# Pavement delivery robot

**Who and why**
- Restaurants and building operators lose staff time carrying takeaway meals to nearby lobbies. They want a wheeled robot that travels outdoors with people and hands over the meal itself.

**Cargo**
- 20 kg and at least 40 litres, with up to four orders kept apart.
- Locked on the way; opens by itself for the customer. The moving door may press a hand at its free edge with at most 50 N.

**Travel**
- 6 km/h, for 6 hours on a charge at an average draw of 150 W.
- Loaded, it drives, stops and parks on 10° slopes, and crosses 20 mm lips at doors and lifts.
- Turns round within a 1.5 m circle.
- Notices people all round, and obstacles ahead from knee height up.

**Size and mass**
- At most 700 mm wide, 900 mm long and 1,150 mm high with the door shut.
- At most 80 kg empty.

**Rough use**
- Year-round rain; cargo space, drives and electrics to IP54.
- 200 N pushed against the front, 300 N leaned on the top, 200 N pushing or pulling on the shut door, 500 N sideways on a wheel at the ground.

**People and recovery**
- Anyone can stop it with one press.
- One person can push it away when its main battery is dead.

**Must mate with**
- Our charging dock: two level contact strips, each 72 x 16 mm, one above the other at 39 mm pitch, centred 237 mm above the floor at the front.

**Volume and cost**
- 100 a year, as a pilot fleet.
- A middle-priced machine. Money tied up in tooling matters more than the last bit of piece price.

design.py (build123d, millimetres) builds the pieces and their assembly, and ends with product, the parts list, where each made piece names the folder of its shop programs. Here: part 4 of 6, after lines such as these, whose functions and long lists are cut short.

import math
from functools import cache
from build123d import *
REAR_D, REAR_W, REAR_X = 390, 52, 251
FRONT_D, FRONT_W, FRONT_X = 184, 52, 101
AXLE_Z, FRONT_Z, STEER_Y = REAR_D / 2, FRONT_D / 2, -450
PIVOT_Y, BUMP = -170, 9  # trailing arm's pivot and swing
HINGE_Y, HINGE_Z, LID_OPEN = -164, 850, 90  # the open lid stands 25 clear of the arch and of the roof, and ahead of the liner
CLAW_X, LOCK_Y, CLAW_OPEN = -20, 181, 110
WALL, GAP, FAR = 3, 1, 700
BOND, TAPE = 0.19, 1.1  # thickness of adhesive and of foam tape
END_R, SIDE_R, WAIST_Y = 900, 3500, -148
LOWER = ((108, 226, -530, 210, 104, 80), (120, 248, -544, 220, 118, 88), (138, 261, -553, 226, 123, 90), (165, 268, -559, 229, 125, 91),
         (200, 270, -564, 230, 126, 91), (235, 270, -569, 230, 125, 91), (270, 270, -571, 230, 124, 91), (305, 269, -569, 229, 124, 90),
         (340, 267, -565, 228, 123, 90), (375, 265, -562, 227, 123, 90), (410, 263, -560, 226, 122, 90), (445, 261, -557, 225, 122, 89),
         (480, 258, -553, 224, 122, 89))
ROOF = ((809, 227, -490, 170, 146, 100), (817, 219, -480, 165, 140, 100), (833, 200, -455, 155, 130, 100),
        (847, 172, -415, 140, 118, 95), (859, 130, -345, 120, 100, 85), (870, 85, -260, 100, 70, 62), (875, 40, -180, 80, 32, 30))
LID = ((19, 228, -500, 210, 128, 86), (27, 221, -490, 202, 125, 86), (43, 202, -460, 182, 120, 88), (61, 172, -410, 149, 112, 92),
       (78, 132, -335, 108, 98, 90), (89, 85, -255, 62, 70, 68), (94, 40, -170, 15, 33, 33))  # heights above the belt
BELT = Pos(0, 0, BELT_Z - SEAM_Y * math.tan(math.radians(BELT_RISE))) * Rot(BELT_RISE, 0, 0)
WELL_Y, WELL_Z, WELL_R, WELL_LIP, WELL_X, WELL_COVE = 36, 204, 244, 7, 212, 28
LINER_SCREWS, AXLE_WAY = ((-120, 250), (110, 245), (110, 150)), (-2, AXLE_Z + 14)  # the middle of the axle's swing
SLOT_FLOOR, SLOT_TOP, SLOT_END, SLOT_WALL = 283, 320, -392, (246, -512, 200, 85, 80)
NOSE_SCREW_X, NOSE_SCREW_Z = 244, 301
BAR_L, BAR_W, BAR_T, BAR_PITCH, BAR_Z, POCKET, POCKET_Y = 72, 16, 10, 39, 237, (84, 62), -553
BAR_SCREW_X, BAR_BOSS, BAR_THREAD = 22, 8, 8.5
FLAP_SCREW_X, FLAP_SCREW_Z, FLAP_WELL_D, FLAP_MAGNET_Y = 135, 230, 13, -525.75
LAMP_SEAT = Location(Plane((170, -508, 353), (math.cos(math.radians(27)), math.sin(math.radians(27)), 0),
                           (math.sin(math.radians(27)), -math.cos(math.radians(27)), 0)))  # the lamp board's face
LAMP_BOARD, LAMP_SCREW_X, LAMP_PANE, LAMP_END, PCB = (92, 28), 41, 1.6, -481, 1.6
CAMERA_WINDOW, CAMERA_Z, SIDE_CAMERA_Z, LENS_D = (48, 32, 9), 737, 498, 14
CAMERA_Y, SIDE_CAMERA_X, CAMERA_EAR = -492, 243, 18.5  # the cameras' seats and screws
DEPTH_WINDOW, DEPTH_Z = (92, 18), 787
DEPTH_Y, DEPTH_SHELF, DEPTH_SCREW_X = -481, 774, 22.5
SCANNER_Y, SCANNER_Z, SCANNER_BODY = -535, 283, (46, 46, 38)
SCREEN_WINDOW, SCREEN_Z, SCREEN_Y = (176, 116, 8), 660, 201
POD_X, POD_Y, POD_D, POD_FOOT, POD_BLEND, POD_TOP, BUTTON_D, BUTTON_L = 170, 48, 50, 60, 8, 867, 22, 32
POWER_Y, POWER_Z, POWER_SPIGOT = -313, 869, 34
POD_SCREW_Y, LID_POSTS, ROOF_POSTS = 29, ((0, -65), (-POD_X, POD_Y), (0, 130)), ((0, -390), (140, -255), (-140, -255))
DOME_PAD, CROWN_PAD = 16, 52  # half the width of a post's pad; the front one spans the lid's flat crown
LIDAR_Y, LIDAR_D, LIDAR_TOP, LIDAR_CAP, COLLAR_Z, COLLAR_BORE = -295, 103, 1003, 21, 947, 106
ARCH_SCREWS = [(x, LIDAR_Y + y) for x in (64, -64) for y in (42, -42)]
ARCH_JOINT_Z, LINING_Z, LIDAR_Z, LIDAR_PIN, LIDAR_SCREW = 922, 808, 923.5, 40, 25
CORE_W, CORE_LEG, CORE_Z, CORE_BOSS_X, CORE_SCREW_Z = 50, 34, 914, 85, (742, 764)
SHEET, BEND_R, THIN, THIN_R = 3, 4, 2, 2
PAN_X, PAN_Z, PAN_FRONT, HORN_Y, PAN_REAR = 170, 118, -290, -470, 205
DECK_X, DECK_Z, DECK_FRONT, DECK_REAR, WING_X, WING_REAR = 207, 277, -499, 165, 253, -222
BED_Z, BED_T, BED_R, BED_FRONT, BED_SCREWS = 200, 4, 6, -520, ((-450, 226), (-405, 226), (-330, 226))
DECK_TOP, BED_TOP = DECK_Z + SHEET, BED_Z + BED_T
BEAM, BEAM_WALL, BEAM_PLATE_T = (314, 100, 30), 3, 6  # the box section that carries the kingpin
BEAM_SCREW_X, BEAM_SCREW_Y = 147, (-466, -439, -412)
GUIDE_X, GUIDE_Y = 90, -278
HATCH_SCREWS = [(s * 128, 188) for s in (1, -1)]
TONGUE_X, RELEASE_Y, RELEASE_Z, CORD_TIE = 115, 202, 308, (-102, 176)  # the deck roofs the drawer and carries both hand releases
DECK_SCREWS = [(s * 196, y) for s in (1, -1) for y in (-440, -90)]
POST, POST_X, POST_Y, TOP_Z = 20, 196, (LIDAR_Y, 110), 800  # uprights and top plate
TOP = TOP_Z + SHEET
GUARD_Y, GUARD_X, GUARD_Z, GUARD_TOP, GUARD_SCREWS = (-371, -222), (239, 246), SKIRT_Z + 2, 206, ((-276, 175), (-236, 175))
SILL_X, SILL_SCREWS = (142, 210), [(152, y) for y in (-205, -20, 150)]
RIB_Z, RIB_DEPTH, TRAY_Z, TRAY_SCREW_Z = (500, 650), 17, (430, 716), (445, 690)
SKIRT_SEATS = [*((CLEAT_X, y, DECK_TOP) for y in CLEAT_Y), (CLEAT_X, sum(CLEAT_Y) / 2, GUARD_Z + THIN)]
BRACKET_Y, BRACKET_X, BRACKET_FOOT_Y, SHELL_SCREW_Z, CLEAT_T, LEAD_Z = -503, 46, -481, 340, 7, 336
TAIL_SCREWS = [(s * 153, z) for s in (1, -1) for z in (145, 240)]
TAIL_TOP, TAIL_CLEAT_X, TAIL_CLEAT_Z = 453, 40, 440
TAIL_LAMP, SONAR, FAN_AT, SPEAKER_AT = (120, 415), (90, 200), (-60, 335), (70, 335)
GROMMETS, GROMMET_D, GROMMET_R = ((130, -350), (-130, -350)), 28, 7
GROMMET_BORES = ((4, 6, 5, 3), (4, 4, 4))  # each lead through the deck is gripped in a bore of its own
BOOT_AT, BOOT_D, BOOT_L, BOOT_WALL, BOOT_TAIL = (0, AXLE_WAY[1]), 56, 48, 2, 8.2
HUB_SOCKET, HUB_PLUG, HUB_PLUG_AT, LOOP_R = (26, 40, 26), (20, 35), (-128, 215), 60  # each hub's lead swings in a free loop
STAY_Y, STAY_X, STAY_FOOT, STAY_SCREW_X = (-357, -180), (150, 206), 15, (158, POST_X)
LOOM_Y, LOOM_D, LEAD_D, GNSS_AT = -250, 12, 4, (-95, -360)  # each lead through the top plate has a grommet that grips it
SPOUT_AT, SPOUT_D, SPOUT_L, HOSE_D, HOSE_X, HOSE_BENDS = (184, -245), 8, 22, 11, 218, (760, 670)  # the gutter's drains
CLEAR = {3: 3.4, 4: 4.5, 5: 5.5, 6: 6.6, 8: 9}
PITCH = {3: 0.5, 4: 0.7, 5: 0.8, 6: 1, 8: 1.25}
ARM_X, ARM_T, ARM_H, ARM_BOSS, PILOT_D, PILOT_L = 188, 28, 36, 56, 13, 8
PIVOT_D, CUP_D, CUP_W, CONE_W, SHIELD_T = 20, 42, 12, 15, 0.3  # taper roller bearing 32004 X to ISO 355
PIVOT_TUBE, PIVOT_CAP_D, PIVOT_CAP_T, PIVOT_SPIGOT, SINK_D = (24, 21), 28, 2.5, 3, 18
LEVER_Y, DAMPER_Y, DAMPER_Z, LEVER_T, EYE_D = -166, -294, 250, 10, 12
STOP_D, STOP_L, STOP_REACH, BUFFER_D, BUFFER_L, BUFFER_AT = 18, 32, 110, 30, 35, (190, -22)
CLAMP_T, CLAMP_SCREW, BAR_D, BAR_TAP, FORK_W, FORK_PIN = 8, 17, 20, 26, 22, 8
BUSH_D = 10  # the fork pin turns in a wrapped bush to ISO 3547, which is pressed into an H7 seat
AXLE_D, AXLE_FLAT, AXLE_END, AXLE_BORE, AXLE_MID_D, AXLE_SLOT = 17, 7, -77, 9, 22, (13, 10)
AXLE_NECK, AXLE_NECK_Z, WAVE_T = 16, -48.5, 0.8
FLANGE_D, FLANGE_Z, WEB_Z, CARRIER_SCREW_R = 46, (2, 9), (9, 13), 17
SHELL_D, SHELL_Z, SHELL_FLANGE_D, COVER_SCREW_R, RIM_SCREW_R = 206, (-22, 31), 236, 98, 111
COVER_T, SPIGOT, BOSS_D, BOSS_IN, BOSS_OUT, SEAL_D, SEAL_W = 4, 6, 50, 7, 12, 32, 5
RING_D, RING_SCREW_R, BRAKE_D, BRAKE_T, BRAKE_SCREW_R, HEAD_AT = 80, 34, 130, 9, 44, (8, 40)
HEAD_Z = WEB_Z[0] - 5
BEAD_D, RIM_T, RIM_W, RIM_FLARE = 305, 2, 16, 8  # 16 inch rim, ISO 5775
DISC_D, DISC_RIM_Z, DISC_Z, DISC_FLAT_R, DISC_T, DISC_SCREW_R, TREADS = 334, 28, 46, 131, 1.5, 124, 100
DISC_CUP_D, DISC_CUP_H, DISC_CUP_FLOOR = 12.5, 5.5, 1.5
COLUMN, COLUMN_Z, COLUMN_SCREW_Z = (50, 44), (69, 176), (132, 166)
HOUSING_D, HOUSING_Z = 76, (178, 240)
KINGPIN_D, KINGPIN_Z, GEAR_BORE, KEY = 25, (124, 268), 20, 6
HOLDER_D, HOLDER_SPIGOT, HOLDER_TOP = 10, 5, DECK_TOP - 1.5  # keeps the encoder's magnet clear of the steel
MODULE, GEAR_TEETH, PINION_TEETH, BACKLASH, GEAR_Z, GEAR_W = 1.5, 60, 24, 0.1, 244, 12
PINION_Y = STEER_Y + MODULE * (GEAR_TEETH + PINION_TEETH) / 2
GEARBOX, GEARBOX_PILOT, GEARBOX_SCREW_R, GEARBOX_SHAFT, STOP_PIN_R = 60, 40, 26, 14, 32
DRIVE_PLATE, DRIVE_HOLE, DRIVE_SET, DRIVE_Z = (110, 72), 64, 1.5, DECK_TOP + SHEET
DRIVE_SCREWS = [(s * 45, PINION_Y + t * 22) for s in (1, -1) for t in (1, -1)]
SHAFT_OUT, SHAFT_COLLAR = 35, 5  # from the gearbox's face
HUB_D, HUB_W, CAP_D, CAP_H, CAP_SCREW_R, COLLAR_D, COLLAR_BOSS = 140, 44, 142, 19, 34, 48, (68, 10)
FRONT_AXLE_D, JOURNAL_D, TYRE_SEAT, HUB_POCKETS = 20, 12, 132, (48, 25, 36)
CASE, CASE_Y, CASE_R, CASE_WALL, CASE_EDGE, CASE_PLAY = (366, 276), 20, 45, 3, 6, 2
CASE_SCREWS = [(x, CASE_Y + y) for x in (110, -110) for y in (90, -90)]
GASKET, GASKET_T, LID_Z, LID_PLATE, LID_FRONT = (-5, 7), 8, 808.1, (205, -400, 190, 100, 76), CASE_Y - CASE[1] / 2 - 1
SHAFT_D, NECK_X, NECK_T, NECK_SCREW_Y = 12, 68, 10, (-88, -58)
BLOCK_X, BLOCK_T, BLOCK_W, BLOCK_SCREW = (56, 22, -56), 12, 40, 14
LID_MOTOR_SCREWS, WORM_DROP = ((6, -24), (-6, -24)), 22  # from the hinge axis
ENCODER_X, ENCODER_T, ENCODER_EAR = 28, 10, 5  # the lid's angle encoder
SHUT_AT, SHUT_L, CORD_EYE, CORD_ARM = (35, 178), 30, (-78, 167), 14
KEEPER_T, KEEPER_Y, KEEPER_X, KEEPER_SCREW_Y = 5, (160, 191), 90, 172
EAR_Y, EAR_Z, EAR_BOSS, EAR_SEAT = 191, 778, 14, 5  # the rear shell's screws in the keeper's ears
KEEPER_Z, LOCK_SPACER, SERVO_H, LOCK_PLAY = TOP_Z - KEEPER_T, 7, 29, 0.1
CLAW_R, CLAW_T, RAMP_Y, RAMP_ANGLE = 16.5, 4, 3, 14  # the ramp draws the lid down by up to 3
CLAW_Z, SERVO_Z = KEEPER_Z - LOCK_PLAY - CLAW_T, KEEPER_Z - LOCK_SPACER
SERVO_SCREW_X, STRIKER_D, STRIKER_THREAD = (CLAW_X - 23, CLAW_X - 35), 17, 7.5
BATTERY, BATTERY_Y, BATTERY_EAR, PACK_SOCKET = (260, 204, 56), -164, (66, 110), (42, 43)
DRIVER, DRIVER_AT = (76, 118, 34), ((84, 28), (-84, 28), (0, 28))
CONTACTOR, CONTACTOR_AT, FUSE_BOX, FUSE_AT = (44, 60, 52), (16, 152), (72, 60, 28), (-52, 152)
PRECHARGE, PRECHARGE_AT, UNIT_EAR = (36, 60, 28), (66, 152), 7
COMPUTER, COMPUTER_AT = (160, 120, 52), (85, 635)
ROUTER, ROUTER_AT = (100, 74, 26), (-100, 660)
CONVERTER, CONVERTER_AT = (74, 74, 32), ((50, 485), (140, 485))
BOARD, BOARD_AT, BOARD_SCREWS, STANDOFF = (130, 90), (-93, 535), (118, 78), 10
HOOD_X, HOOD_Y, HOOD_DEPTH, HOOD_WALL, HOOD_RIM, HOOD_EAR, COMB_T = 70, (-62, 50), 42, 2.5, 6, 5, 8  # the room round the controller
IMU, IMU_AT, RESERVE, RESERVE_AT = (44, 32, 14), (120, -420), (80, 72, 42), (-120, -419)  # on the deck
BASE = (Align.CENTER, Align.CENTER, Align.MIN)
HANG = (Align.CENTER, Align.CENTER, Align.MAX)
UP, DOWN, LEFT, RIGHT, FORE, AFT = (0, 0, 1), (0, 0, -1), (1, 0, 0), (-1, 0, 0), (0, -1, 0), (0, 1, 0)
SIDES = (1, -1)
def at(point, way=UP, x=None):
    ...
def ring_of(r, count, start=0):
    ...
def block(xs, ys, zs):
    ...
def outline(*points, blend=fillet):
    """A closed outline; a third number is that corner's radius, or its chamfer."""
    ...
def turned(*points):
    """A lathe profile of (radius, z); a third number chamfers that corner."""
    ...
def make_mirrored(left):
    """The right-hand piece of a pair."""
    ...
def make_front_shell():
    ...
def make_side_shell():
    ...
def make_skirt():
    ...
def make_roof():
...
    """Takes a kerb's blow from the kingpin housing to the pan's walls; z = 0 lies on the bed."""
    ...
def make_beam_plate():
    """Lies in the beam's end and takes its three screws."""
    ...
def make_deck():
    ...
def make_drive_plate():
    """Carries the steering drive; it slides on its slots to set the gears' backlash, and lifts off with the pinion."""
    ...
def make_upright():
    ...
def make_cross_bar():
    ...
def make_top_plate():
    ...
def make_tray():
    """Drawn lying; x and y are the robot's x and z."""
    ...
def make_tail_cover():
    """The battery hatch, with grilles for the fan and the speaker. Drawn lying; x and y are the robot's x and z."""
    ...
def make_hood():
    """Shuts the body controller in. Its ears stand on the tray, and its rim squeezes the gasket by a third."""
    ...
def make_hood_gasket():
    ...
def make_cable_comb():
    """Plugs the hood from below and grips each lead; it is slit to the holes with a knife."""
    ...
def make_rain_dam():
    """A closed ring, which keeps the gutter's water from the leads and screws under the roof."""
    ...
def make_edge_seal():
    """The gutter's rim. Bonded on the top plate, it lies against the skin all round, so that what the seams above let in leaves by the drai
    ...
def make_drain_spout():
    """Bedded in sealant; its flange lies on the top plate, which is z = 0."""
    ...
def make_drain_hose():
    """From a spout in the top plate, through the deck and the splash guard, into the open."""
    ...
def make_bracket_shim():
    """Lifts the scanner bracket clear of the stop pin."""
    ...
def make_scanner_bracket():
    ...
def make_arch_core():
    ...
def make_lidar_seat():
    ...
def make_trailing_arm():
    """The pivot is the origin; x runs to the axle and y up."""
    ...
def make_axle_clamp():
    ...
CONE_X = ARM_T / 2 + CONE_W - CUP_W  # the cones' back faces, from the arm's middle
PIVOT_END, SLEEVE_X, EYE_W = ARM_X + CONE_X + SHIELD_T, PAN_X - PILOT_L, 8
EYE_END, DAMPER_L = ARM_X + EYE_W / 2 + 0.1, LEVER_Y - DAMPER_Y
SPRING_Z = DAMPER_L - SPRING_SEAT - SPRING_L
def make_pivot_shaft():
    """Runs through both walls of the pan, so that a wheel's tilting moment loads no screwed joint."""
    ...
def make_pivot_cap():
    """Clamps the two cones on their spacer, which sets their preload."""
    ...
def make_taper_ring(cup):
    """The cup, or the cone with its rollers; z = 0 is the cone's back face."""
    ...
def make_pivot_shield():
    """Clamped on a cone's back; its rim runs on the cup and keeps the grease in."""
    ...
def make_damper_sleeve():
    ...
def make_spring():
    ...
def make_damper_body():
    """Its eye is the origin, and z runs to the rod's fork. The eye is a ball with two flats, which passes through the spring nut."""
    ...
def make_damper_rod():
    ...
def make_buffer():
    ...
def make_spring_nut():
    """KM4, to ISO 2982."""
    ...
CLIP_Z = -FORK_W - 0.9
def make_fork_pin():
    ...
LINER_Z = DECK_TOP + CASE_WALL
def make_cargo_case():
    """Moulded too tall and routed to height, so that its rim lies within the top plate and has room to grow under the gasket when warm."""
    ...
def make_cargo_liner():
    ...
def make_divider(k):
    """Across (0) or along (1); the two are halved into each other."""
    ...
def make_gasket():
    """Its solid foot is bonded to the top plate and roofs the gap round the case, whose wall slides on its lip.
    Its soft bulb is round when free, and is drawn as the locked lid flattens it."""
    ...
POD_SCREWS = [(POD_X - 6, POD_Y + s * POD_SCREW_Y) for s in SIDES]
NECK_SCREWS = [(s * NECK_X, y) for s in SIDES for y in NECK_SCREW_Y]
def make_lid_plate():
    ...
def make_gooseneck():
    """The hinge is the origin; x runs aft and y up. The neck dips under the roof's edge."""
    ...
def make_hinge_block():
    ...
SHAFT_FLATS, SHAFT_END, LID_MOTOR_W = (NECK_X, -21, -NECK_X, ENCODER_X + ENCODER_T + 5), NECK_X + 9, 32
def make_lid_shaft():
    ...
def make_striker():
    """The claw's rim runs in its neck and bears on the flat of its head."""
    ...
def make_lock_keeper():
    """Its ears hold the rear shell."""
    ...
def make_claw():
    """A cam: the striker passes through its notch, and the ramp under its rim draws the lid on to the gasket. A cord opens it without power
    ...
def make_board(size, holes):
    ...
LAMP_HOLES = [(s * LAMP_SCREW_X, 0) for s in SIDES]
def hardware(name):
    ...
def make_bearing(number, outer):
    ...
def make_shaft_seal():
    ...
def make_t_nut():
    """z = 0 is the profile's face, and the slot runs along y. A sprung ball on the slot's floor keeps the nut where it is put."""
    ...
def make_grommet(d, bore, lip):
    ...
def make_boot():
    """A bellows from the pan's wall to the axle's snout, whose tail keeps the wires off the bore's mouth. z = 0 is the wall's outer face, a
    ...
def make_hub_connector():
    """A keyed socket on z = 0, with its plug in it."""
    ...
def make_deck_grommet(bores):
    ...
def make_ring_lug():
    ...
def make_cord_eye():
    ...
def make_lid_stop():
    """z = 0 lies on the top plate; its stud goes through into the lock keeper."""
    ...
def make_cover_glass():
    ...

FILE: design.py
def make_unit(size, holes=(), d=4, sockets=(), fins=0):
    """A boxed unit on z = 0: tapped holes below; sockets (x, y, width) and cooling fins on top."""
    with BuildPart() as unit:
        with BuildSketch():
            RectangleRounded(*size[:2], 3)
        extrude(amount=size[2])
        if fins:
            with Locations((0, 0, size[2])):
                with GridLocations(size[0] / (fins + 1), 0, fins, 1):
                    Box(size[0] / (fins + 1) - 2.5, size[1] - 48, 12, mode=Mode.SUBTRACT)
        for x, y, width in sockets:
            with Locations((x, y, size[2])):
                Box(width, 10, SOCKET, align=BASE)
        if holes:
            drill(d, [(*p, 0) for p in holes], depth=9)
    return unit.part


SOCKET = 8


def make_eared_unit(size, sockets, fins=0):
    """A boxed unit that is fixed from its own side, by two ears."""
    with BuildPart() as unit:
        add(make_unit(size, sockets=sockets, fins=fins))
        with BuildSketch():
            RectangleRounded(24, size[1] + 2 * UNIT_EAR + 12, 4)
        extrude(amount=SHEET)
        drill(CLEAR[4], [(*p, 0) for p in ears(size)])
    return unit.part


def make_battery():
    with BuildPart() as pack:
        Box(*BATTERY, align=BASE)
        fillet(pack.edges(), 5)
        with BuildSketch():
            RectangleRounded(*[2 * v + 16 for v in BATTERY_EAR], 5)
        extrude(amount=SHEET)
        drill(CLEAR[5], [(*p, 0) for p in BATTERY_HOLES])
        with Locations(*[(s * PACK_SOCKET[0], BATTERY[1] / 2, PACK_SOCKET[1]) for s in SIDES]):
            Box(28, 2 * SOCKET, 14)
    return pack.part


def make_fan():
    with BuildPart() as fan:
        add(make_unit(FAN, CORNERS(FAN), 3))
        Hole(FAN[0] / 2 - 2)
        Cylinder(12, FAN[2] - 2, align=BASE)
        with PolarLocations(FAN[0] / 3, 7):
            with Locations(Pos(0, 0, FAN[2] / 2) * Rot(45, 0, 0)):
                Box(FAN[0] / 3 - 1.5, 16, 1.2)
    return fan.part


def make_steering_drive():
    """Planetary gearbox, adapter, servo motor and encoder cap; z = 0 is the mounting face."""
    with BuildPart() as drive:
        Cylinder(GEARBOX_PILOT / 2, SHEET, align=HANG)
        Cylinder(GEARBOX / 2, 58, align=BASE)
        with BuildSketch(Plane.XY.offset(58)):
            RectangleRounded(GEARBOX, GEARBOX, 8)
        extrude(amount=82)
        with Locations((0, 0, 140)):
            Cylinder(26, 22, align=BASE)
        with Locations((0, GEARBOX / 2, 125)):
            Box(24, 2 * SOCKET, 14)
        Hole(8.6, 20)
        drill(5, [(*p, 0) for p in ring_of(GEARBOX_SCREW_R, 4, 45)], depth=11)
    return drive.part

def make_drive_shaft():
    r = GEARBOX_SHAFT / 2 - 0.01
    with BuildPart() as shaft:
        with BuildSketch(Plane.XZ):
            add(turned((0, -SHAFT_OUT), (r, -SHAFT_OUT, 0.5), (r, -SHAFT_COLLAR), (8.5, -SHAFT_COLLAR), (8.5, 20), (0, 20)))
        revolve(axis=Axis.Z)
        add(block((0, GEARBOX_SHAFT / 2 + 2), (-2.49, 2.49), (2.5 - SHAFT_OUT, -2.5 - SHAFT_COLLAR)))  # its 5 x 25 key
    return shaft.part


def make_lid_motor():
    """Worm gearbox with its motor lying ahead of it, under the roof; the hollow output lies on z."""
    with BuildPart() as motor:
        with BuildSketch():
            add(outline((-20, 20, 10), (-20, -38, 3), (20, -38, 3), (20, 20, 10)))
        extrude(amount=LID_MOTOR_W / 2, both=True)
        with Locations(at((-17, -WORM_DROP, 0), RIGHT)):
            Cylinder(15.5, 71, align=BASE)
        Hole(9.05)
        drill(4, [(*p, LID_MOTOR_W / 2) for p in LID_MOTOR_SCREWS], depth=10)
    return motor.part


def make_lid_motor_output():
    w = LID_MOTOR_W / 2
    with BuildPart() as output:
        with BuildSketch(Plane.XZ):
            add(turned((SHAFT_D / 2, -w - 10), (12, -w - 10), (12, -w - 0.2), (9, -w - 0.2), (9, w - 0.5), (SHAFT_D / 2, w - 0.5)))
        revolve(axis=Axis.Z)
        drill(5, [(0, 12, SHAFT_FLATS[1])], AFT, 8)
    return output.part


def make_lid_encoder():
    """Reads the lid's shaft itself, past the slip clutch; the lid motor's screws hold its ear."""
    with BuildPart() as encoder:
        Cylinder(15, ENCODER_T, align=BASE)
        with BuildSketch():
            add(outline((-12, 0), (-12, -30, 4), (12, -30, 4), (12, 0)))
        extrude(amount=ENCODER_EAR)
        Hole(9.05, ENCODER_T)
        drill(CLEAR[4], [(*p, 0) for p in LID_MOTOR_SCREWS], depth=ENCODER_EAR)
    return encoder.part


def make_lid_encoder_hub():
    with BuildPart() as hub:
        with BuildSketch(Plane.XZ):
            add(turned((SHAFT_D / 2, 0.5), (9, 0.5), (9, ENCODER_T + 0.2), (12, ENCODER_T + 0.2), (12, ENCODER_T + 10), (SHAFT_D / 2, ENCODER_T + 10)))
        revolve(axis=Axis.Z)
        drill(5, [(0, 12, ENCODER_T + 5)], AFT, 8)
    return hub.part


def make_lock_servo():
    with BuildPart() as servo:
        add(block((-40, 10), (-10, 10), (-SERVO_H, 0)))
        Hole(4.05, 8)
        drill(CLEAR[4], [(x - CLAW_X, 0, 0) for x in SERVO_SCREW_X], depth=SERVO_H)
    return servo.part


def make_lock_output():
    with BuildPart() as output:
        with Locations((0, 0, -8)):
            Cylinder(4, CLAW_Z - SERVO_Z + 8, align=BASE)
        Box(5.1, 5.1, CLAW_Z - SERVO_Z + CLAW_T - 0.2, align=BASE)
        with Locations((0, 0, CLAW_Z - SERVO_Z + CLAW_T)):
            Hole(1.5, 10)
    return output.part


def make_lidar():
    with BuildPart() as lidar:
        Cylinder(LIDAR_D / 2 - 1, LIDAR_TOP - LIDAR_CAP - LIDAR_Z, align=BASE)
        Cylinder(LIDAR_D / 2, COLLAR_Z - LIDAR_Z - 2, align=BASE)
        drill(5, paired([(LIDAR_SCREW, 0, 0)]), depth=11)
        drill(4.06, paired([(LIDAR_PIN, 0, 0)]), depth=6)
    return lidar.part


def make_lidar_cap():
    with BuildPart() as cap:
        Cylinder(LIDAR_D / 2 + 0.5, LIDAR_CAP, align=BASE)
        fillet(cap.edges().sort_by(Axis.Z)[-1], 2.5)
    return cap.part


def make_scanner():
    """Hangs upside down; z = 0 is its base."""
    with BuildPart() as scanner:
        add(make_unit(SCANNER_BODY, [(x, 0) for x, _ in SCANNER_SCREWS], 3))
        with BuildSketch(Plane.XZ):
            add(outline((0, SCANNER_BODY[2]), (21, SCANNER_BODY[2]), (16, SCANNER_TOP - SCANNER_Z, 2), (0, SCANNER_TOP - SCANNER_Z)))
        revolve(axis=Axis.Z)
    return scanner.part


def make_camera():
    with BuildPart() as camera:
        Box(30, 28, 18, align=HANG)
        Cylinder(LENS_D / 2, 9, align=BASE)
        chamfer(camera.edges().sort_by(Axis.Z)[-1], 1)
        with Locations((0, 0, 9)):
            Hole(4, 0.8)
        Box(2 * CAMERA_EAR + 7, 10, WALL, align=HANG)
        drill(3.2, paired([(CAMERA_EAR, 0, 0)]))
    return camera.part


def make_depth_camera():
    with BuildPart() as camera:
        with BuildSketch(Plane.XZ):
            with Locations((0, 12.5)):
                SlotOverall(90, 25)
        extrude(amount=12, both=True)
        drill(9, [(x, -12, 12.5) for x in (-30, -10, 20, 32)], FORE, 0.8)
        drill(3, paired([(DEPTH_SCREW_X, 0, 0)]), depth=6)
    return camera.part


def make_button(*head):
    """For a 22 mm panel hole; z = 0 is the panel's face, and head is the profile above it."""
    r = BUTTON_D / 2
    with BuildPart() as button:
        with BuildSketch(Plane.XZ):
            add(outline((0, -BUTTON_L), (r - 1, -BUTTON_L), (r - 1, -14), (r, -14), (r, 0), (13, 0), *head))
        revolve(axis=Axis.Z)
    return button.part


def make_panel_plug(depth):
    """A lamp or ultrasonic head for a 22 mm panel hole."""
    with BuildPart() as plug:
        with BuildSketch(Plane.XZ):
            add(outline((0, -depth), (BUTTON_D / 2, -depth), (BUTTON_D / 2, 0), (14, 0), (14, 4, 3), (0, 4)))
        revolve(axis=Axis.Z)
    return plug.part


if __name__ == "__main__":
    ends = lambda x, points, way=1: [at((s * x, y, z), (s * way, 0, 0)) for s in SIDES for y, z in points]  # on both flanks, facing out (1) or in
    level = lambda points, z, way=UP: [at((x, y, z), way) for x, y in points]
    facing = lambda points, y, way: [at((x, y, z), way) for x, z in points]
    mirrored = lambda x, v: [(s * x, v) for s in SIDES]
    many = lambda places, name: [place * hardware(name) for place in places]
    nest = lambda frames, places: [frame * place for frame in frames for place in places]
    both_flanks = lambda *ys: [Pos(0, y, 0) * Rot(0, 0, turn) for turn in (0, 180) for y in ys]
    flip = Rot(180, 0, 0)

    axles = [at((s * REAR_X, 0, AXLE_Z), (s, 0, 0), (0, s, 0)) for s in SIDES]
    wheels = [axle * Rot(0, 0, 9) for axle in axles]
    covers = nest(wheels, [Pos(0, 0, SHELL_Z[0]) * flip, Pos(0, 0, SHELL_Z[1])])
    fronts = [at((s * FRONT_X, STEER_Y, FRONT_Z), (s, 0, 0), (0, s, 0)) for s in SIDES]
    dampers = [at((s * ARM_X, DAMPER_Y, DAMPER_Z), AFT, LEFT) for s in SIDES]
    kingpin, drive = Pos(0, STEER_Y, 0), Pos(0, PINION_Y, 0) * Rot(0, 0, 180 / PINION_TEETH)
    hinge = lambda x: at((x, HINGE_Y, HINGE_Z), LEFT, AFT)
    tray, tail = at((0, POST_Y[0] + POST / 2, 0), FORE, LEFT), at((0, PAN_REAR, 0), FORE, LEFT)
    lamps = [at((s * LAMP_SEAT.position.X, *tuple(LAMP_SEAT.position)[1:]), (s * (n := Plane(LAMP_SEAT).z_dir).X, n.Y, 0), (-n.Y, s * n.X, 0)) for s in SIDES]
    buttons = [BELT * Pos(POD_X, POD_Y, POD_TOP - (BELT * Pos(0, POD_Y, 0)).position.Z), Pos(0, POWER_Y, POWER_Z)]
    post_feet = [(*p, LID_Z + THIN) for p in LID_POSTS] + [(*p, TOP) for p in ROOF_POSTS]
    flanks = [Pos(), Pos(0, 2 * WAIST_Y, 0) * Rot(0, 0, 180)]
    cameras = [at((0, CAMERA_Y, CAMERA_Z), FORE, LEFT), *[at((s * SIDE_CAMERA_X, WAIST_Y, SIDE_CAMERA_Z), (s, 0, 0), AFT) for s in SIDES]]
    forks = [at((s * (ARM_X + FORK_W / 2), LEVER_Y, DAMPER_Z), (s, 0, 0), DOWN) for s in SIDES]
    flap_magnets = facing(mirrored(FLAP_SCREW_X, FLAP_SCREW_Z), FLAP_MAGNET_Y, FORE)
    arch_bosses = level(ARCH_SCREWS, ARCH_JOINT_Z, DOWN) + level(mirrored(CORE_BOSS_X, LIDAR_Y), CORE_Z + SHEET / 2, DOWN)
    rib_faces = [at((s * POST_X, y + end * POST / 2, z), (0, end, 0), LEFT) for s in SIDES for y, end in zip(POST_Y, (-1, 1)) for z in RIB_Z]
    tray_faces = [at((s * POST_X, POST_Y[0] + POST / 2, z), AFT, LEFT) for s in SIDES for z in TRAY_SCREW_Z]
    core_faces = [at((s * (POST_X + POST / 2), LIDAR_Y, z), (s, 0, 0), AFT) for s in SIDES for z in CORE_SCREW_Z]
    skirt_seats = [at(p, DOWN) for p in paired(SKIRT_SEATS)]
    nose_holes = facing(mirrored(NOSE_SCREW_X, NOSE_SCREW_Z), SLOT_END, FORE) + facing(mirrored(FLAP_SCREW_X, FLAP_SCREW_Z), BED_FRONT - WALL, FORE)
    bar_zs = [BAR_Z + s * BAR_PITCH / 2 for s in SIDES]
    bar_ends = [at((s * BAR_SCREW_X, POCKET_Y + WALL, z), AFT, LEFT) for s in SIDES for z in bar_zs]
    bar_seats = nest(bar_ends[:2], [Pos(0, 0, 1)]) + bar_ends[2:]
    liner_floor = Vector(0, CASE_Y, LINER_Z + WALL)
    controller, release = tray * Pos(*BOARD_AT), at((0, RELEASE_Y, RELEASE_Z), AFT)

    side_shell, skirt, wheel_liner, flap, lens = make_side_shell(), make_skirt(), make_wheel_liner(), make_flap(), make_lamp_lens()
    front_rib, rear_rib, skirt_cleat, bezel, camera, bar = make_shell_rib(-1), make_shell_rib(1), make_skirt_cleat(), make_camera_bezel(), make_camera(), make_charging_bar()
    guard, skirt_tape, side_band, front_strap = make_splash_guard(), make_tape(LOWER, skirt_patch()), make_side_band(), make_front_strap()
    roof_post, roof_tape = make_dome_post(ROOF, Pos(), *post_feet[4], TAPE), make_tape(ROOF, dome_patch(*post_feet[4]))
    copies = lambda places, piece: [place * piece for place in places]

    assembly = Compound(children=[
        # Chassis
        make_pan(),  # Pan-1
        make_steering_bed(),  # Steering bed-1
        make_deck(),  # Deck-1
        make_top_plate(),  # Top plate-1
        tray * make_tray(),  # Tray-1
        *copies(level(UPRIGHTS, DECK_TOP), make_upright()),  # Upright
        at((0, *DAMPER_EYE), LEFT) * make_cross_bar(),  # Cross bar-1
        *many(ends(PAN_X, BED_SCREWS), "Bed screw"),  # Bed screw
        *many(ends(INSIDE - BED_T, BED_SCREWS, -1), "Bed nut"),  # Bed nut
        *many(level(DECK_SCREWS, DECK_TOP), "Deck screw"),  # Deck screw
        *many(level(DECK_SCREWS, DECK_Z - SHEET, DOWN), "Deck nut"),  # Deck nut
        *many(level(UPRIGHTS, DECK_Z - SHEET, DOWN), "Foot screw"),  # Foot screw
        *many(level(UPRIGHTS, TOP), "Top screw"),  # Top screw
        *copies(tray_faces + core_faces + rib_faces, make_t_nut()),  # T-nut
        *many(nest(tray_faces, [Pos(0, 0, SHEET)]), "Tray screw"),  # Tray screw
        Pos(*GROMMETS[0], DECK_Z) * make_deck_grommet(GROMMET_BORES[0]),  # Left grommet-1
        Pos(*GROMMETS[1], DECK_Z) * make_deck_grommet(GROMMET_BORES[1]),  # Right grommet-1
        *copies(level(LOOM_HOLES, TOP_Z) + [at((0, BRACKET_Y, LEAD_Z), AFT)], make_grommet(LOOM_D, LEAD_D, 0.7)),  # Small grommet
        *copies([at((s * PAN_X, *BOOT_AT), (-s, 0, 0), DOWN) for s in SIDES], make_boot()),  # Cable boot
        *copies([at((s * INSIDE, *HUB_PLUG_AT), (-s, 0, 0), AFT) for s in SIDES], make_hub_connector()),  # Hub connector
        *many(ends(PAN_X, CONNECTOR_SCREWS), "Connector screw"),  # Connector screw
        Pos(0, 0, TOP) * make_rain_dam(),  # Rain dam-1
        Pos(0, 0, TOP) * make_edge_seal(),  # Edge seal-1
        *copies(level(mirrored(*SPOUT_AT), TOP), make_drain_spout()),  # Drain spout
        *copies(both_flanks(SPOUT_AT[1]), make_drain_hose()),  # Drain hose
        guard,  # Left splash guard-1
        make_mirrored(guard),  # Right splash guard-1
        *many(ends(PAN_X + THIN, GUARD_SCREWS), "Guard screw"),  # Guard screw
        *many(ends(INSIDE, GUARD_SCREWS, -1), "Guard nut"),  # Guard nut
        *copies([at((0, 0, PAN_Z - THIN / 2), (0, 0, s), (s, 0, 0)) for s in SIDES], make_sill()),  # Sill
        *many(level(sill_holes := [(s * x, y) for s in SIDES for x, y in SILL_SCREWS], PAN_Z - THIN, DOWN), "Sill screw"),  # Sill screw
        *many(level(sill_holes, FLOOR), "Sill nut"),  # Sill nut
        # Electrics
        Pos(0, BATTERY_Y, DRAWER_Z) * make_battery(),  # Battery-1
        *many(level(BATTERY_STUDS, FLOOR), "Battery stud"),  # Battery stud
        *many(level(BATTERY_STUDS, DRAWER_Z + SHEET), "Battery nut"),  # Battery nut
        *copies(level(DRIVER_AT, DRAWER_Z), make_eared_unit(DRIVER, [(0, 52, 56), (0, 40, 56)], 7)),  # Motor driver
        Pos(*CONTACTOR_AT, DRAWER_Z) * make_eared_unit(CONTACTOR, [(0, 18, 34), (0, -18, 34)]),  # Contactor-1
        Pos(*FUSE_AT, DRAWER_Z) * make_eared_unit(FUSE_BOX, [(0, 22, 66), (0, -22, 66)]),  # Main fuse-1
        Pos(*PRECHARGE_AT, DRAWER_Z) * make_eared_unit(PRECHARGE, [(0, 18, 20), (0, -18, 20)]),  # Precharge unit-1
        make_power_plate(),  # Power plate-1
        *many(level(POWER_STUDS, FLOOR), "Power stud"),  # Power stud
        *many(level(POWER_STUDS, DRAWER_Z + SHEET), "Power nut"),  # Power nut
        *copies(level(mirrored(GUIDE_X, GUIDE_Y), FLOOR), make_drawer_guide()),  # Drawer guide
        *many(level(mirrored(GUIDE_X, GUIDE_Y), PAN_Z, DOWN), "Guide screw"),  # Guide screw
        *many(level(HATCH_SCREWS, DRAWER_Z), "Hatch screw"),  # Hatch screw
        *many(level(HATCH_SCREWS, PAN_Z, DOWN), "Hatch nut"),  # Hatch nut
        tray * Pos(*COMPUTER_AT) * make_eared_unit(COMPUTER, [(0, 50, 130), (0, -50, 130)], 15),  # Computer-1
        tray * Pos(*ROUTER_AT) * make_eared_unit(ROUTER, [(0, 28, 70)]),  # Router-1
        tray * Pos(*CONVERTER_AT[0]) * make_eared_unit(CONVERTER, [(0, 30, 30), (0, -30, 30)], 7),  # Converter 24 V-1
        tray * Pos(*CONVERTER_AT[1]) * make_eared_unit(CONVERTER, [(0, 30, 30), (0, -30, 30)], 7),  # Converter 12 V-1
        Pos(*RESERVE_AT, DECK_TOP) * make_eared_unit(RESERVE, [(0, 24, 40)]),  # Reserve pack-1
        *many(nest([tray], level(TRAY_SCREWS, SHEET)) + level(RESERVE_SCREWS, DECK_TOP + SHEET), "Unit screw"),  # Unit screw
        *many(nest([tray], level(TRAY_SCREWS + spread([BOARD_AT], HOOD_SCREWS), -SHEET, DOWN)) + level(RESERVE_SCREWS, DECK_Z, DOWN), "Unit nut"),  # Unit nut
        release * make_button((13, 7, 1), (7, 7), (7, 9), (0, 9)),  # Brake release-1
        controller * Pos(0, 0, STANDOFF - SHEET) * make_board(BOARD, BOARD_HOLES),  # Body controller-1
        *many(nest([controller], level(BOARD_HOLES, -SHEET)), "Standoff"),  # Standoff
        *many(nest([controller], level(BOARD_HOLES, STANDOFF - SHEET + PCB)), "Board screw"),  # Board screw
        controller * make_hood(),  # Controller hood-1
        controller * make_hood_gasket(),  # Hood gasket-1
        controller * at((0, HOOD_Y[0] + COMB_T, 0), FORE, LEFT) * make_cable_comb(),  # Cable comb-1
        *many(nest([controller], level(HOOD_SCREWS, HOOD_EAR)), "Hood screw"),  # Hood screw
        Pos(*IMU_AT, DECK_TOP) * make_unit(IMU, feet(IMU), 3, [(0, 0, 14)]),  # Inertial unit-1
        Pos(*GNSS_AT, TOP) * make_unit(GNSS, feet(GNSS)),  # Antenna-1
        *many(level(spread([GNSS_AT], feet(GNSS)), TOP_Z, DOWN), "Antenna screw"),  # Antenna screw
        # Steering
        kingpin * make_kingpin_housing(),  # Kingpin housing-1
        kingpin * Pos(0, 0, BED_TOP) * make_steering_beam(),  # Steering beam-1
        *copies(level(mirrored(BEAM_SCREW_X, 0), BED_TOP + BEAM_WALL), make_beam_plate()),  # Beam plate
        *many(level(BEAM_SCREWS, BED_Z, DOWN), "Beam screw"),  # Beam screw
        *many(level(HOUSING_SCREWS, BED_TOP + BEAM_WALL), "Housing screw"),  # Housing screw
        *copies(races := [kingpin * Pos(0, 0, z) for z in (HOUSING_Z[0] + 1, HOUSING_Z[1] - 12)], make_bearing(6005, True)),  # Kingpin bearing outer
        *copies(races, make_bearing(6005, False)),  # Kingpin bearing inner
        races[0] * Pos(0, 0, 12) * make_kingpin_spacer(),  # Kingpin spacer-1
        kingpin * make_kingpin(),  # Kingpin-1
        at((0, STEER_Y - GEAR_BORE / 2 + 3.5, sum(KEY_Z) / 2), FORE, UP) * make_key(),  # Gear key-1
        kingpin * Rot(0, 0, -90) * make_steering_gear(),  # Steering gear-1
        Pos(0, STEER_Y - STOP_PIN_R, GEAR_Z) * hardware("Stop pin"),  # Stop pin-1
        kingpin * Pos(0, 0, NUT_Z) * hardware("Kingpin nut"),  # Kingpin nut-1
        kingpin * Pos(0, 0, KINGPIN_Z[1]) * make_magnet_holder(),  # Magnet holder-1
        kingpin * Pos(0, 0, HOLDER_TOP - 3) * hardware("Steering magnet"),  # Steering magnet-1
        kingpin * Pos(0, 0, DECK_TOP) * make_ring(34, 0, 6, mirrored(12, 0), 3),  # Steering encoder-1
        *many(level(SENSOR_SCREWS, DECK_Z, DOWN), "Sensor screw"),  # Sensor screw
        Pos(0, PINION_Y, DRIVE_Z) * make_steering_drive(),  # Steering drive-1
        drive * Pos(0, 0, DRIVE_Z) * make_drive_shaft(),  # Steering drive shaft-1
        make_drive_plate(),  # Drive plate-1
        *many(level(GEARBOX_SCREWS, DECK_TOP, DOWN), "Gearbox screw"),  # Gearbox screw
        *many(level(DRIVE_SCREWS, DRIVE_Z), "Drive washer"),  # Drive washer
        *many(level(DRIVE_SCREWS, DRIVE_Z + 1), "Drive screw"),  # Drive screw
        *many(level(DRIVE_SCREWS, DECK_Z, DOWN), "Drive nut"),  # Drive nut
        drive * make_pinion(),  # Pinion-1
        drive * at((GEARBOX_SHAFT / 2 + 8, 0, PINION_SCREW_Z), LEFT) * hardware("Pinion screw"),  # Pinion screw-1
        kingpin * make_column(),  # Column-1
        *many(facing([(0, z) for z in COLUMN_SCREW_Z], STEER_Y - COLUMN[1] / 2, FORE), "Column screw"),  # Column screw
        *many(ends(KINGPIN_D / 2 + 11.98, [(STEER_Y, z) for z in COLUMN_SCREW_Z]), "Column set screw"),  # Column set screw
        at((0, STEER_Y, FRONT_Z), LEFT, AFT) * make_front_axle(),  # Front axle-1
        at((0, STEER_Y, FRONT_Z - FRONT_AXLE_D / 2 + 1.02 - 10), DOWN) * hardware("Axle set screw"),  # Axle set screw-1
        *copies(ends(HUB_IN - 3, [(STEER_Y, FRONT_Z)], -1), make_axle_collar()),  # Axle collar
        # Front wheels
        *copies(fronts, make_front_hub()),  # Front hub
        *copies(fronts, make_front_tyre()),  # Front tyre
        *copies(races := nest(fronts, [Pos(0, 0, -HUB_W / 2), Pos(0, 0, HUB_W / 2 - 8)]), make_bearing(6001, True)),  # Front bearing outer
        *copies(races, make_bearing(6001, False)),  # Front bearing inner
        *copies(nest(fronts, [Pos(0, 0, 8 - HUB_W / 2)]), make_bearing_spacer()),  # Bearing spacer
        *copies(nest(fronts, [Pos(0, 0, HUB_W / 2)]), make_ring(17, 6.4, 1.6)),  # Hub washer
        *many(nest(fronts, [Pos(0, 0, HUB_W / 2 + 1.6)]), "Hub screw"),  # Hub screw
        *copies(nest(fronts, [Pos(0, 0, HUB_W / 2)]), make_wheel_cap()),  # Wheel cap
        *many(nest(fronts, level(ring_of(CAP_SCREW_R, 3, 45), HUB_W / 2 + WALL)), "Cap screw"),  # Cap screw
        # Suspension
        *copies([at((s * ARM_X, PIVOT_Y, AXLE_Z), LEFT, AFT) for s in SIDES], make_trailing_arm()),  # Trailing arm
        *copies(ends(ARM_X - LEVER_T / 2, [(LEVER_Y, DAMPER_Z)]), make_sleeve(FORK_PIN, (BUSH_D, LEVER_T))),  # Lever bush
        *copies(races := [at((s * (ARM_X - t * CONE_X), *PIVOT), (s * t, 0, 0)) for s in SIDES for t in SIDES], make_taper_ring(True)),  # Pivot bearing outer
        *copies(races, make_taper_ring(False)),  # Pivot bearing inner
        *copies(races, make_pivot_shield()),  # Pivot shield
        *copies(nest(races[::2], [Pos(0, 0, CONE_W)]), make_ring(26, PIVOT_D + 0.1, ARM_T - 2 * CUP_W)),  # Pivot spacer
        at((0, *PIVOT), LEFT) * make_pivot_shaft(),  # Pivot shaft-1
        at((-INSIDE, *PIVOT), LEFT) * make_ring(*PIVOT_TUBE, 2 * INSIDE),  # Pivot tube-1
        *copies(ends(PAN_X, [PIVOT]), make_ring(PIVOT_CAP_D, PIVOT_D + 0.1, ARM_X - CONE_X - SHIELD_T - PAN_X)),  # Pivot washer
        *copies(ends(PIVOT_END, [PIVOT]), make_pivot_cap()),  # Pivot cap
        *many(ends(PIVOT_END + PIVOT_CAP_T - 0.04, [PIVOT]), "Pivot screw"),  # Pivot screw
        *copies(ends(SLEEVE_X, [DAMPER_EYE]), make_damper_sleeve()),  # Damper sleeve
        *many(ends(EYE_END, [DAMPER_EYE]), "Damper washer"),  # Damper washer
        *many(ends(EYE_END + 1.6, [DAMPER_EYE]), "Damper screw"),  # Damper screw
        *copies(dampers, make_damper_body()),  # Damper body
        *copies([damper * Rot(0, 0, 90 - 90 * s) for damper, s in zip(dampers, SIDES)], make_damper_rod()),  # Damper rod
        *copies(nest(dampers, [Pos(0, 0, SPRING_Z)]), make_spring()),  # Coil spring
        *copies(nest(dampers, [Pos(0, 0, SPRING_Z - 6)]), make_spring_nut()),  # Spring nut
        *copies(forks, make_fork_pin()),  # Fork pin
        *many(nest(forks, [Pos(0, 0, CLIP_Z)]), "Fork clip"),  # Fork clip
        *copies(ends(PAN_X, [DROOP_STOP]), make_ring(STOP_D, 8.2, STOP_L)),  # Travel stop
        *many(ends(PAN_X + STOP_L, [DROOP_STOP]), "Stop screw"),  # Stop screw
        *many(ends(INSIDE, [DROOP_STOP], -1), "Stop nut"),  # Stop nut
        *copies(level(mirrored(*BUFFER_AT), DECK_Z - SHEET, DOWN), make_buffer()),  # Bump buffer
        *many(level(mirrored(*BUFFER_AT), DECK_TOP), "Buffer screw"),  # Buffer screw

        *copies(level(mirrored(ARM_X, 0), AXLE_Z - AXLE_FLAT), make_axle_clamp()),  # Axle clamp
        *many(level([(s * ARM_X, t * CLAMP_SCREW) for s in SIDES for t in SIDES], AXLE_Z - AXLE_FLAT - CLAMP_T, DOWN), "Clamp screw"),  # Clamp screw
        # Hub motors and rear wheels
        *copies(axles, make_axle()),  # Axle
        *copies(axles, make_axle_grommet()),  # Axle grommet
        *copies(axles, make_stator_carrier()),  # Stator carrier
        *many(nest(axles, level(carrier_holes()[0][1], WEB_Z[1])), "Carrier screw"),  # Carrier screw
        *copies(axles, make_stator()),  # Stator
        *copies(nest(axles, [Pos(0, 0, WEB_Z[1])]), make_brake_body()),  # Brake body
        *many(nest(axles, level(carrier_holes()[1][1], WEB_Z[0], DOWN)), "Brake screw"),  # Brake screw
        *copies(axles, make_encoder_head()),  # Encoder head
        *many(nest(axles, level(carrier_holes()[2][1], HEAD_Z, DOWN)), "Encoder screw"),  # Encoder screw
        *copies(wheels, make_motor_shell()),  # Motor shell
        *copies(wheels, make_magnet_ring()),  # Magnet ring
        *copies(covers, make_motor_cover()),  # Motor cover
        *many(nest(covers, level(ring_of(COVER_SCREW_R, 6, 30), COVER_T)), "Cover screw"),  # Cover screw
        *many(nest(covers, [Pos(0, 0, ORING_Z)]), "Cover O-ring"),  # Cover O-ring
        *copies(races := nest(covers, [Pos(0, 0, -BOSS_IN)]), make_bearing(6203, True)),  # Hub bearing outer
        *copies(races, make_bearing(6203, False)),  # Hub bearing inner
        *copies(nest(axles, [Pos(0, 0, BEARING_Z[1])]), make_ring(22, AXLE_D + 0.2, WAVE_T)),  # Wave washer
        *copies(nest(covers[::2], [Pos(0, 0, 12 - BOSS_IN)]), make_shaft_seal()),  # Shaft seal
        *copies(nest(covers[1::2], [Pos(0, 0, 13 - BOSS_IN)]), make_ring(SEAL_D, 0, SEAL_W - 1)),  # End seal
        *copies(nest(covers[::2], [Pos(0, 0, -SPIGOT)]), make_encoder_ring()),  # Encoder ring
        *copies(wheels, make_brake_disc()),  # Brake disc
        *copies(covers[1::2], make_brake_hub()),  # Brake hub
        *copies(seats := nest(covers, level(ring_of(RING_SCREW_R, 3, 90), COVER_T)), make_ring(7.2, 4.1, 1)),  # Sealing washer
        *many(nest(seats, [Pos(0, 0, 1)]), "Ring screw"),  # Ring screw
        *copies(nest(wheels, [flip, Pos()]), make_rim_half()),  # Rim half
        *copies(wheels, make_rear_tyre()),  # Rear tyre
        *many(nest(wheels, level(ring_of(RIM_SCREW_R, 6), RIM_T)), "Rim screw"),  # Rim screw
        *copies(nest(wheels, level(posts := ring_of(DISC_SCREW_R, 3, 90), RIM_T)), make_disc_post()),  # Disc post
        *many(nest(wheels, level(posts, -RIM_T, DOWN)), "Post screw"),  # Post screw
        *copies(wheels, make_wheel_disc()),  # Wheel disc
        *copies(nest(wheels, level(posts, DISC_Z)), make_disc_cup()),  # Disc cup
        *many(nest(wheels, level(posts, DISC_Z - DISC_CUP_H + DISC_CUP_FLOOR)), "Disc screw"),  # Disc screw
        # Cargo box, hinge and lock
        Pos(0, CASE_Y, DECK_TOP) * make_cargo_case(),  # Cargo case-1
        *many(level(CASE_SCREWS, LINER_Z + 2), "Case screw"),  # Case screw
        *copies(level(CASE_SCREWS, LINER_Z), make_ring(22, 6.2, 2)),  # Case washer
        *many(level(CASE_SCREWS, DECK_Z, DOWN), "Case nut"),  # Case nut
        Pos(0, CASE_Y, LINER_Z) * make_cargo_liner(),  # Cargo liner-1
        Pos(liner_floor) * Rot(90, 0, 0) * make_divider(0),  # Cross divider-1
        at(liner_floor, LEFT, AFT) * make_divider(1),  # Long divider-1
        Pos(0, CASE_Y, TOP) * make_gasket(),  # Lid gasket-1
        *copies(map(hinge, BLOCK_X), make_hinge_block()),  # Hinge block
        *many(level(BLOCK_SCREWS, TOP_Z, DOWN), "Block screw"),  # Block screw
        hinge(0) * make_lid_motor(),  # Lid motor-1
        hinge(0) * make_lid_motor_output(),  # Lid motor output-1
        hinge(ENCODER_X) * make_lid_encoder(),  # Lid encoder-1
        hinge(ENCODER_X) * make_lid_encoder_hub(),  # Lid encoder hub-1
        *many(nest([hinge(ENCODER_X)], level(LID_MOTOR_SCREWS, ENCODER_EAR)), "Lid motor screw"),  # Lid motor screw
        hinge(0) * make_lid_shaft(),  # Lid shaft-1
        *many(level([(x, HINGE_Y) for x in SHAFT_FLATS], HINGE_Z + 11), "Shaft screw"),  # Shaft screw
        Pos(CLAW_X, LOCK_Y, SERVO_Z) * make_lock_servo(),  # Lock servo-1
        Pos(CLAW_X, LOCK_Y, SERVO_Z) * make_lock_output(),  # Lock servo output-1
        make_lock_keeper(),  # Lock keeper-1
        *many(level(KEEPER_SCREWS, TOP), "Keeper screw"),  # Keeper screw
        *copies(level(LID_STOPS, TOP), make_lid_stop()),  # Lid stop
        *copies(level(LOCK_SCREWS, SERVO_Z), make_ring(10, 4.3, LOCK_SPACER)),  # Lock spacer
        *many(level(LOCK_SCREWS, SERVO_Z - SERVO_H, DOWN), "Lock screw"),  # Lock screw
        Pos(CLAW_X, LOCK_Y, CLAW_Z) * make_claw(),  # Claw-1
        Pos(CLAW_X, LOCK_Y, CLAW_Z + CLAW_T) * hardware("Claw screw"),  # Claw screw-1
        Pos(*CORD_EYE, KEEPER_Z) * make_cord_eye(),  # Cord eye-1
        at((*SHUT_AT, LID_Z - 1), DOWN) * make_ring(8, 0, SHUT_L),  # Lid switch-1
        *many([Pos(*SHUT_AT, TOP), at((*SHUT_AT, KEEPER_Z), DOWN)], "Switch nut"),  # Switch nut
        # Lid
        BELT * make_lid(),  # Lid-1
        make_hinge_lip(),  # Hinge lip-1
        make_lid_plate(),  # Lid plate-1
        *copies([hinge(s * NECK_X) for s in SIDES], make_gooseneck()),  # Gooseneck
        *many(level(NECK_SCREWS, LID_Z, DOWN), "Neck screw"),  # Neck screw
        make_pod(),  # Pod-1
        *many(level(POD_SCREWS, LID_Z + THIN, DOWN), "Pod insert"),  # Pod insert
        *many(level(POD_SCREWS, LID_Z, DOWN), "Pod screw"),  # Pod screw
        buttons[0] * make_button((13, 3), (10, 3), (10, 4), (13.5, 4), (13.5, 15, 3), (0, 15)),  # Stop button-1
        buttons[1] * make_button((13, 2), (11, 5), (8.5, 5), (8, 4), (0, 4)),  # Power button-1
        *copies(nest(buttons, [Pos(0, 0, -WALL - 5)]), make_ring(28, BUTTON_D, 5)),  # Button nut
        make_dome_post(LID, BELT, *post_feet[0], w=CROWN_PAD),  # Front lid post-1
        make_dome_post(LID, BELT, *post_feet[1]),  # Side lid post-1
        make_dome_post(LID, BELT, *post_feet[2]),  # Rear lid post-1
        Pos(0, LOCK_Y, 0) * make_striker(),  # Striker-1
        Pos(0, LOCK_Y, LID_Z + THIN) * hardware("Striker screw"),  # Striker screw-1
        # Roof and arch
        make_roof(),  # Roof-1
        (cheek := make_cheek()),  # Left cheek-1
        make_mirrored(cheek),  # Right cheek-1
        (cheek_tape := make_tape(ROOF, cheek_patch())),  # Left cheek tape-1
        make_mirrored(cheek_tape),  # Right cheek tape-1
        make_dome_post(ROOF, Pos(), *post_feet[3], TAPE),  # Roof post-1
        roof_post,  # Left roof post-1
        make_mirrored(roof_post),  # Right roof post-1
        make_tape(ROOF, dome_patch(*post_feet[3])),  # Roof tape-1
        roof_tape,  # Left roof tape-1
        make_mirrored(roof_tape),  # Right roof tape-1
        make_button_boss(),  # Button boss-1
        *many([at(foot, DOWN) for foot in post_feet], "Dome insert"),  # Dome insert
        *many(level(LID_POSTS, LID_Z, DOWN) + level(ROOF_POSTS, TOP_Z, DOWN), "Dome screw"),  # Dome screw
        make_arch_cover(),  # Arch cover-1
        make_arch_lining(),  # Arch lining-1
        Pos(0, LIDAR_Y, 0) * make_arch_core(),  # Arch core-1
        *many(nest(core_faces, [Pos(0, 0, SHEET)]), "Core screw"),  # Core screw
        *many(arch_bosses, "Arch insert"),  # Arch insert
        *many(nest(arch_bosses, [Pos(0, 0, WALL)]), "Arch screw"),  # Arch screw
        Pos(0, LIDAR_Y, CORE_Z + SHEET / 2) * make_lidar_seat(),  # Lidar seat-1
        *many(level(mirrored(LIDAR_PIN, LIDAR_Y), CORE_Z + SHEET / 2), "Lidar pin"),  # Lidar pin
        *many(level(mirrored(LIDAR_SCREW, LIDAR_Y), CORE_Z - SHEET / 2, DOWN), "Lidar screw"),  # Lidar screw
        Pos(0, LIDAR_Y, LIDAR_Z) * make_lidar(),  # Lidar-1
        Pos(0, LIDAR_Y, LIDAR_TOP - LIDAR_CAP) * make_lidar_cap(),  # Lidar cap-1
        # Flanks
        side_shell,  # Left shell-1
        make_mirrored(side_shell),  # Right shell-1
        front_rib,  # Left front rib-1
        rear_rib,  # Left rear rib-1
        make_mirrored(front_rib),  # Right front rib-1
        make_mirrored(rear_rib),  # Right rear rib-1
        *many(nest(rib_faces, [Pos(0, 0, WALL)]), "Rib screw"),  # Rib screw
        BELT * side_band,  # Left band-1
        BELT * make_mirrored(side_band),  # Right band-1
        *copies(flanks, make_band_strap()),  # Band strap
        *copies(flanks, bezel),  # Camera bezel
        *copies(cameras, camera),  # Camera
        *many(nest(cameras, level(mirrored(CAMERA_EAR, 0), -WALL, DOWN)), "Camera screw"),  # Camera screw
        skirt,  # Left skirt-1
        make_mirrored(skirt),  # Right skirt-1
        skirt_cleat,  # Left skirt cleat-1
        make_mirrored(skirt_cleat),  # Right skirt cleat-1
        skirt_tape,  # Left skirt tape-1
        make_mirrored(skirt_tape),  # Right skirt tape-1
        *many(skirt_seats, "Skirt insert"),  # Skirt insert
        *many([seat * Pos(0, 0, t) for seat, t in zip(skirt_seats, 2 * (SHEET, SHEET, THIN))], "Skirt screw"),  # Skirt screw
        *copies(both_flanks(*STAY_Y), make_skirt_stay()),  # Skirt stay
        *many(level(STAY_INNER + STAY_OUTER, DECK_TOP + SHEET), "Stay screw"),  # Stay screw
        *many(level(STAY_INNER, DECK_Z, DOWN) + level(STAY_OUTER, DECK_Z - SHEET, DOWN), "Stay nut"),  # Stay nut
        wheel_liner,  # Left wheel liner-1
        make_mirrored(wheel_liner),  # Right wheel liner-1
        *copies(ends(PAN_X, LINER_SCREWS), make_ring(15, 5.3, WELL_X - WALL - PAN_X)),  # Liner spacer
        *many(ends(WELL_X, LINER_SCREWS), "Liner screw"),  # Liner screw
        *many(ends(INSIDE, LINER_SCREWS, -1), "Liner nut"),  # Liner nut
        # Front
        make_front_shell(),  # Front shell-1
        make_front_band(),  # Front band-1
        (band_corner := make_band_corner()),  # Left band corner-1
        make_mirrored(band_corner),  # Right band corner-1
        front_strap,  # Left front strap-1
        make_mirrored(front_strap),  # Right front strap-1
        at((0, DEPTH_Y - 1, DEPTH_Z), FORE, LEFT) * make_cover_glass(),  # Cover glass-1
        make_camera_mount(),  # Camera mount-1
        Pos(0, DEPTH_Y + 12, DEPTH_SHELF) * make_depth_camera(),  # Depth camera-1
        *many(level(mirrored(DEPTH_SCREW_X, DEPTH_Y + 12), DEPTH_SHELF - 4, DOWN), "Depth screw"),  # Depth screw
        make_front_cleat(),  # Front cleat-1
        *many(facing(mirrored(BRACKET_X, SHELL_SCREW_Z), BRACKET_Y - CLEAT_T, FORE), "Shell screw"),  # Shell screw
        *many(facing(mirrored(BRACKET_X, SHELL_SCREW_Z), BRACKET_Y + SHEET, AFT), "Shell nut"),  # Shell nut
        make_bracket_shim(),  # Bracket shim-1
        make_scanner_bracket(),  # Scanner bracket-1
        *many(level(mirrored(BRACKET_X, BRACKET_FOOT_Y), DECK_TOP + 2 * SHEET), "Bracket screw"),  # Bracket screw
        *many(level(mirrored(BRACKET_X, BRACKET_FOOT_Y), DECK_Z, DOWN), "Bracket nut"),  # Bracket nut
        Pos(0, SCANNER_Y, SCANNER_TOP) * flip * make_scanner(),  # Low scanner-1
        *many(level(SCANNER_SCREWS, SCANNER_TOP + SHEET), "Scanner screw"),  # Scanner screw
        make_nose(),  # Nose-1
        *many(nose_holes, "Nose screw"),  # Nose screw
        *many(nest(nose_holes[:2], [Pos(0, 0, -WALL - SHEET) * flip]), "Nose nut"),  # Nose nut
        *many(nest(nose_holes[2:], [Pos(0, 0, -WALL - BED_T) * flip]), "Bumper nut"),  # Bumper nut
        flap,  # Left flap-1
        make_mirrored(flap),  # Right flap-1
        *many(flap_magnets, "Flap magnet"),  # Flap magnet
        *copies([at((0, POCKET_Y, z), FORE, LEFT) for z in bar_zs], bar),  # Charging bar
        *copies(bar_ends[:2], make_ring_lug()),  # Ring lug
        *copies(bar_seats, make_ring(12, 4.2, 1)),  # Bar washer
        *many(nest(bar_seats, [Pos(0, 0, 1)]), "Bar screw"),  # Bar screw
        lens,  # Left lens-1
        make_mirrored(lens),  # Right lens-1
        *copies(nest(lamps, [Pos(0, 0, -PCB)]), make_board(LAMP_BOARD, LAMP_HOLES)),  # Lamp board
        *many(nest(lamps, level(LAMP_HOLES, -PCB, DOWN)), "Lamp screw"),  # Lamp screw
        # Tail
        make_rear_shell(),  # Rear shell-1
        BELT * make_rear_band(),  # Rear band-1
        make_rear_cleat(),  # Rear cleat-1
        *many(facing(mirrored(KEEPER_X, EAR_Z), EAR_Y + EAR_SEAT, AFT), "Ear screw"),  # Ear screw
        make_tail_cleat(),  # Tail cleat-1
        make_screen_bezel(),  # Screen bezel-1
        at((0, SCREEN_Y, SCREEN_Z), FORE, LEFT) * make_unit((SCREEN_WINDOW[0] + 2, SCREEN_WINDOW[1] + 2, 10), sockets=[(0, -40, 30)]),  # Screen-1
        tail * make_tail_cover(),  # Tail cover-1
        *many(facing(TAIL_SCREWS + mirrored(TAIL_CLEAT_X, TAIL_CLEAT_Z), PAN_REAR + THIN, AFT), "Tail screw"),  # Tail screw
        *many(facing(TAIL_SCREWS, PAN_REAR - SHEET, FORE), "Tail nut"),  # Tail nut
        *many(facing(mirrored(TAIL_CLEAT_X, TAIL_CLEAT_Z), PAN_REAR, AFT), "Tail insert"),  # Tail insert
        tail * Pos(*FAN_AT) * make_fan(),  # Fan-1
        tail * Pos(*SPEAKER_AT) * make_unit(SPEAKER, CORNERS(SPEAKER), 3),  # Speaker-1
        *many(facing(VENT_SCREWS, PAN_REAR + THIN, AFT), "Vent screw"),  # Vent screw
        *copies(facing(mirrored(*TAIL_LAMP), PAN_REAR + THIN, AFT), make_panel_plug(14)),  # Tail lamp
        *copies(facing(mirrored(*SONAR), PAN_REAR + THIN, AFT), make_panel_plug(20)),  # Ultrasonic head
        *copies(facing(mirrored(*TAIL_LAMP) + mirrored(*SONAR), PAN_REAR - 5, AFT) + [release * Pos(0, 0, -SHEET - 5)], make_ring(28, BUTTON_D, 5)),  # Panel nut
    ])

    WHITE, BLACK, FRAME, DARK, SMOKE = "#eeedeb paint", "#1c1d1f plastic", "#202123 paint", "#3b3b3a paint", "#0d1013 plastic"
    SHEET_AL, BAR_AL = "aluminium 5052-H32", "aluminium 6061-T6"

    def made(material, finish, *names):
        return {name: {"folder": name.lower().replace(" ", "_"), "material": material, "finish": finish} for name in names}

    def bought(what, finish, grams=None, threads=(), **more):
        return {"bought": what, "finish": finish, **({"grams": grams} if grams else {}), **({"threads": list(threads)} if threads else {}), **more}

    def female(d, points, z0, z1):
        return [{"male": False, "d": d, "pitch": PITCH[d], "from": [*p, z0], "to": [*p, z1]} for p in points]

    def thread(male, d, pitch, a, b):
        return [{"male": male, "d": d, "pitch": pitch, "from": a, "to": b}]

    def n(name, first=1, last=None):
        """Copies first to last of a piece."""
        return [f"{name}-{k}" for k in range(first, (last or first) + 1)]
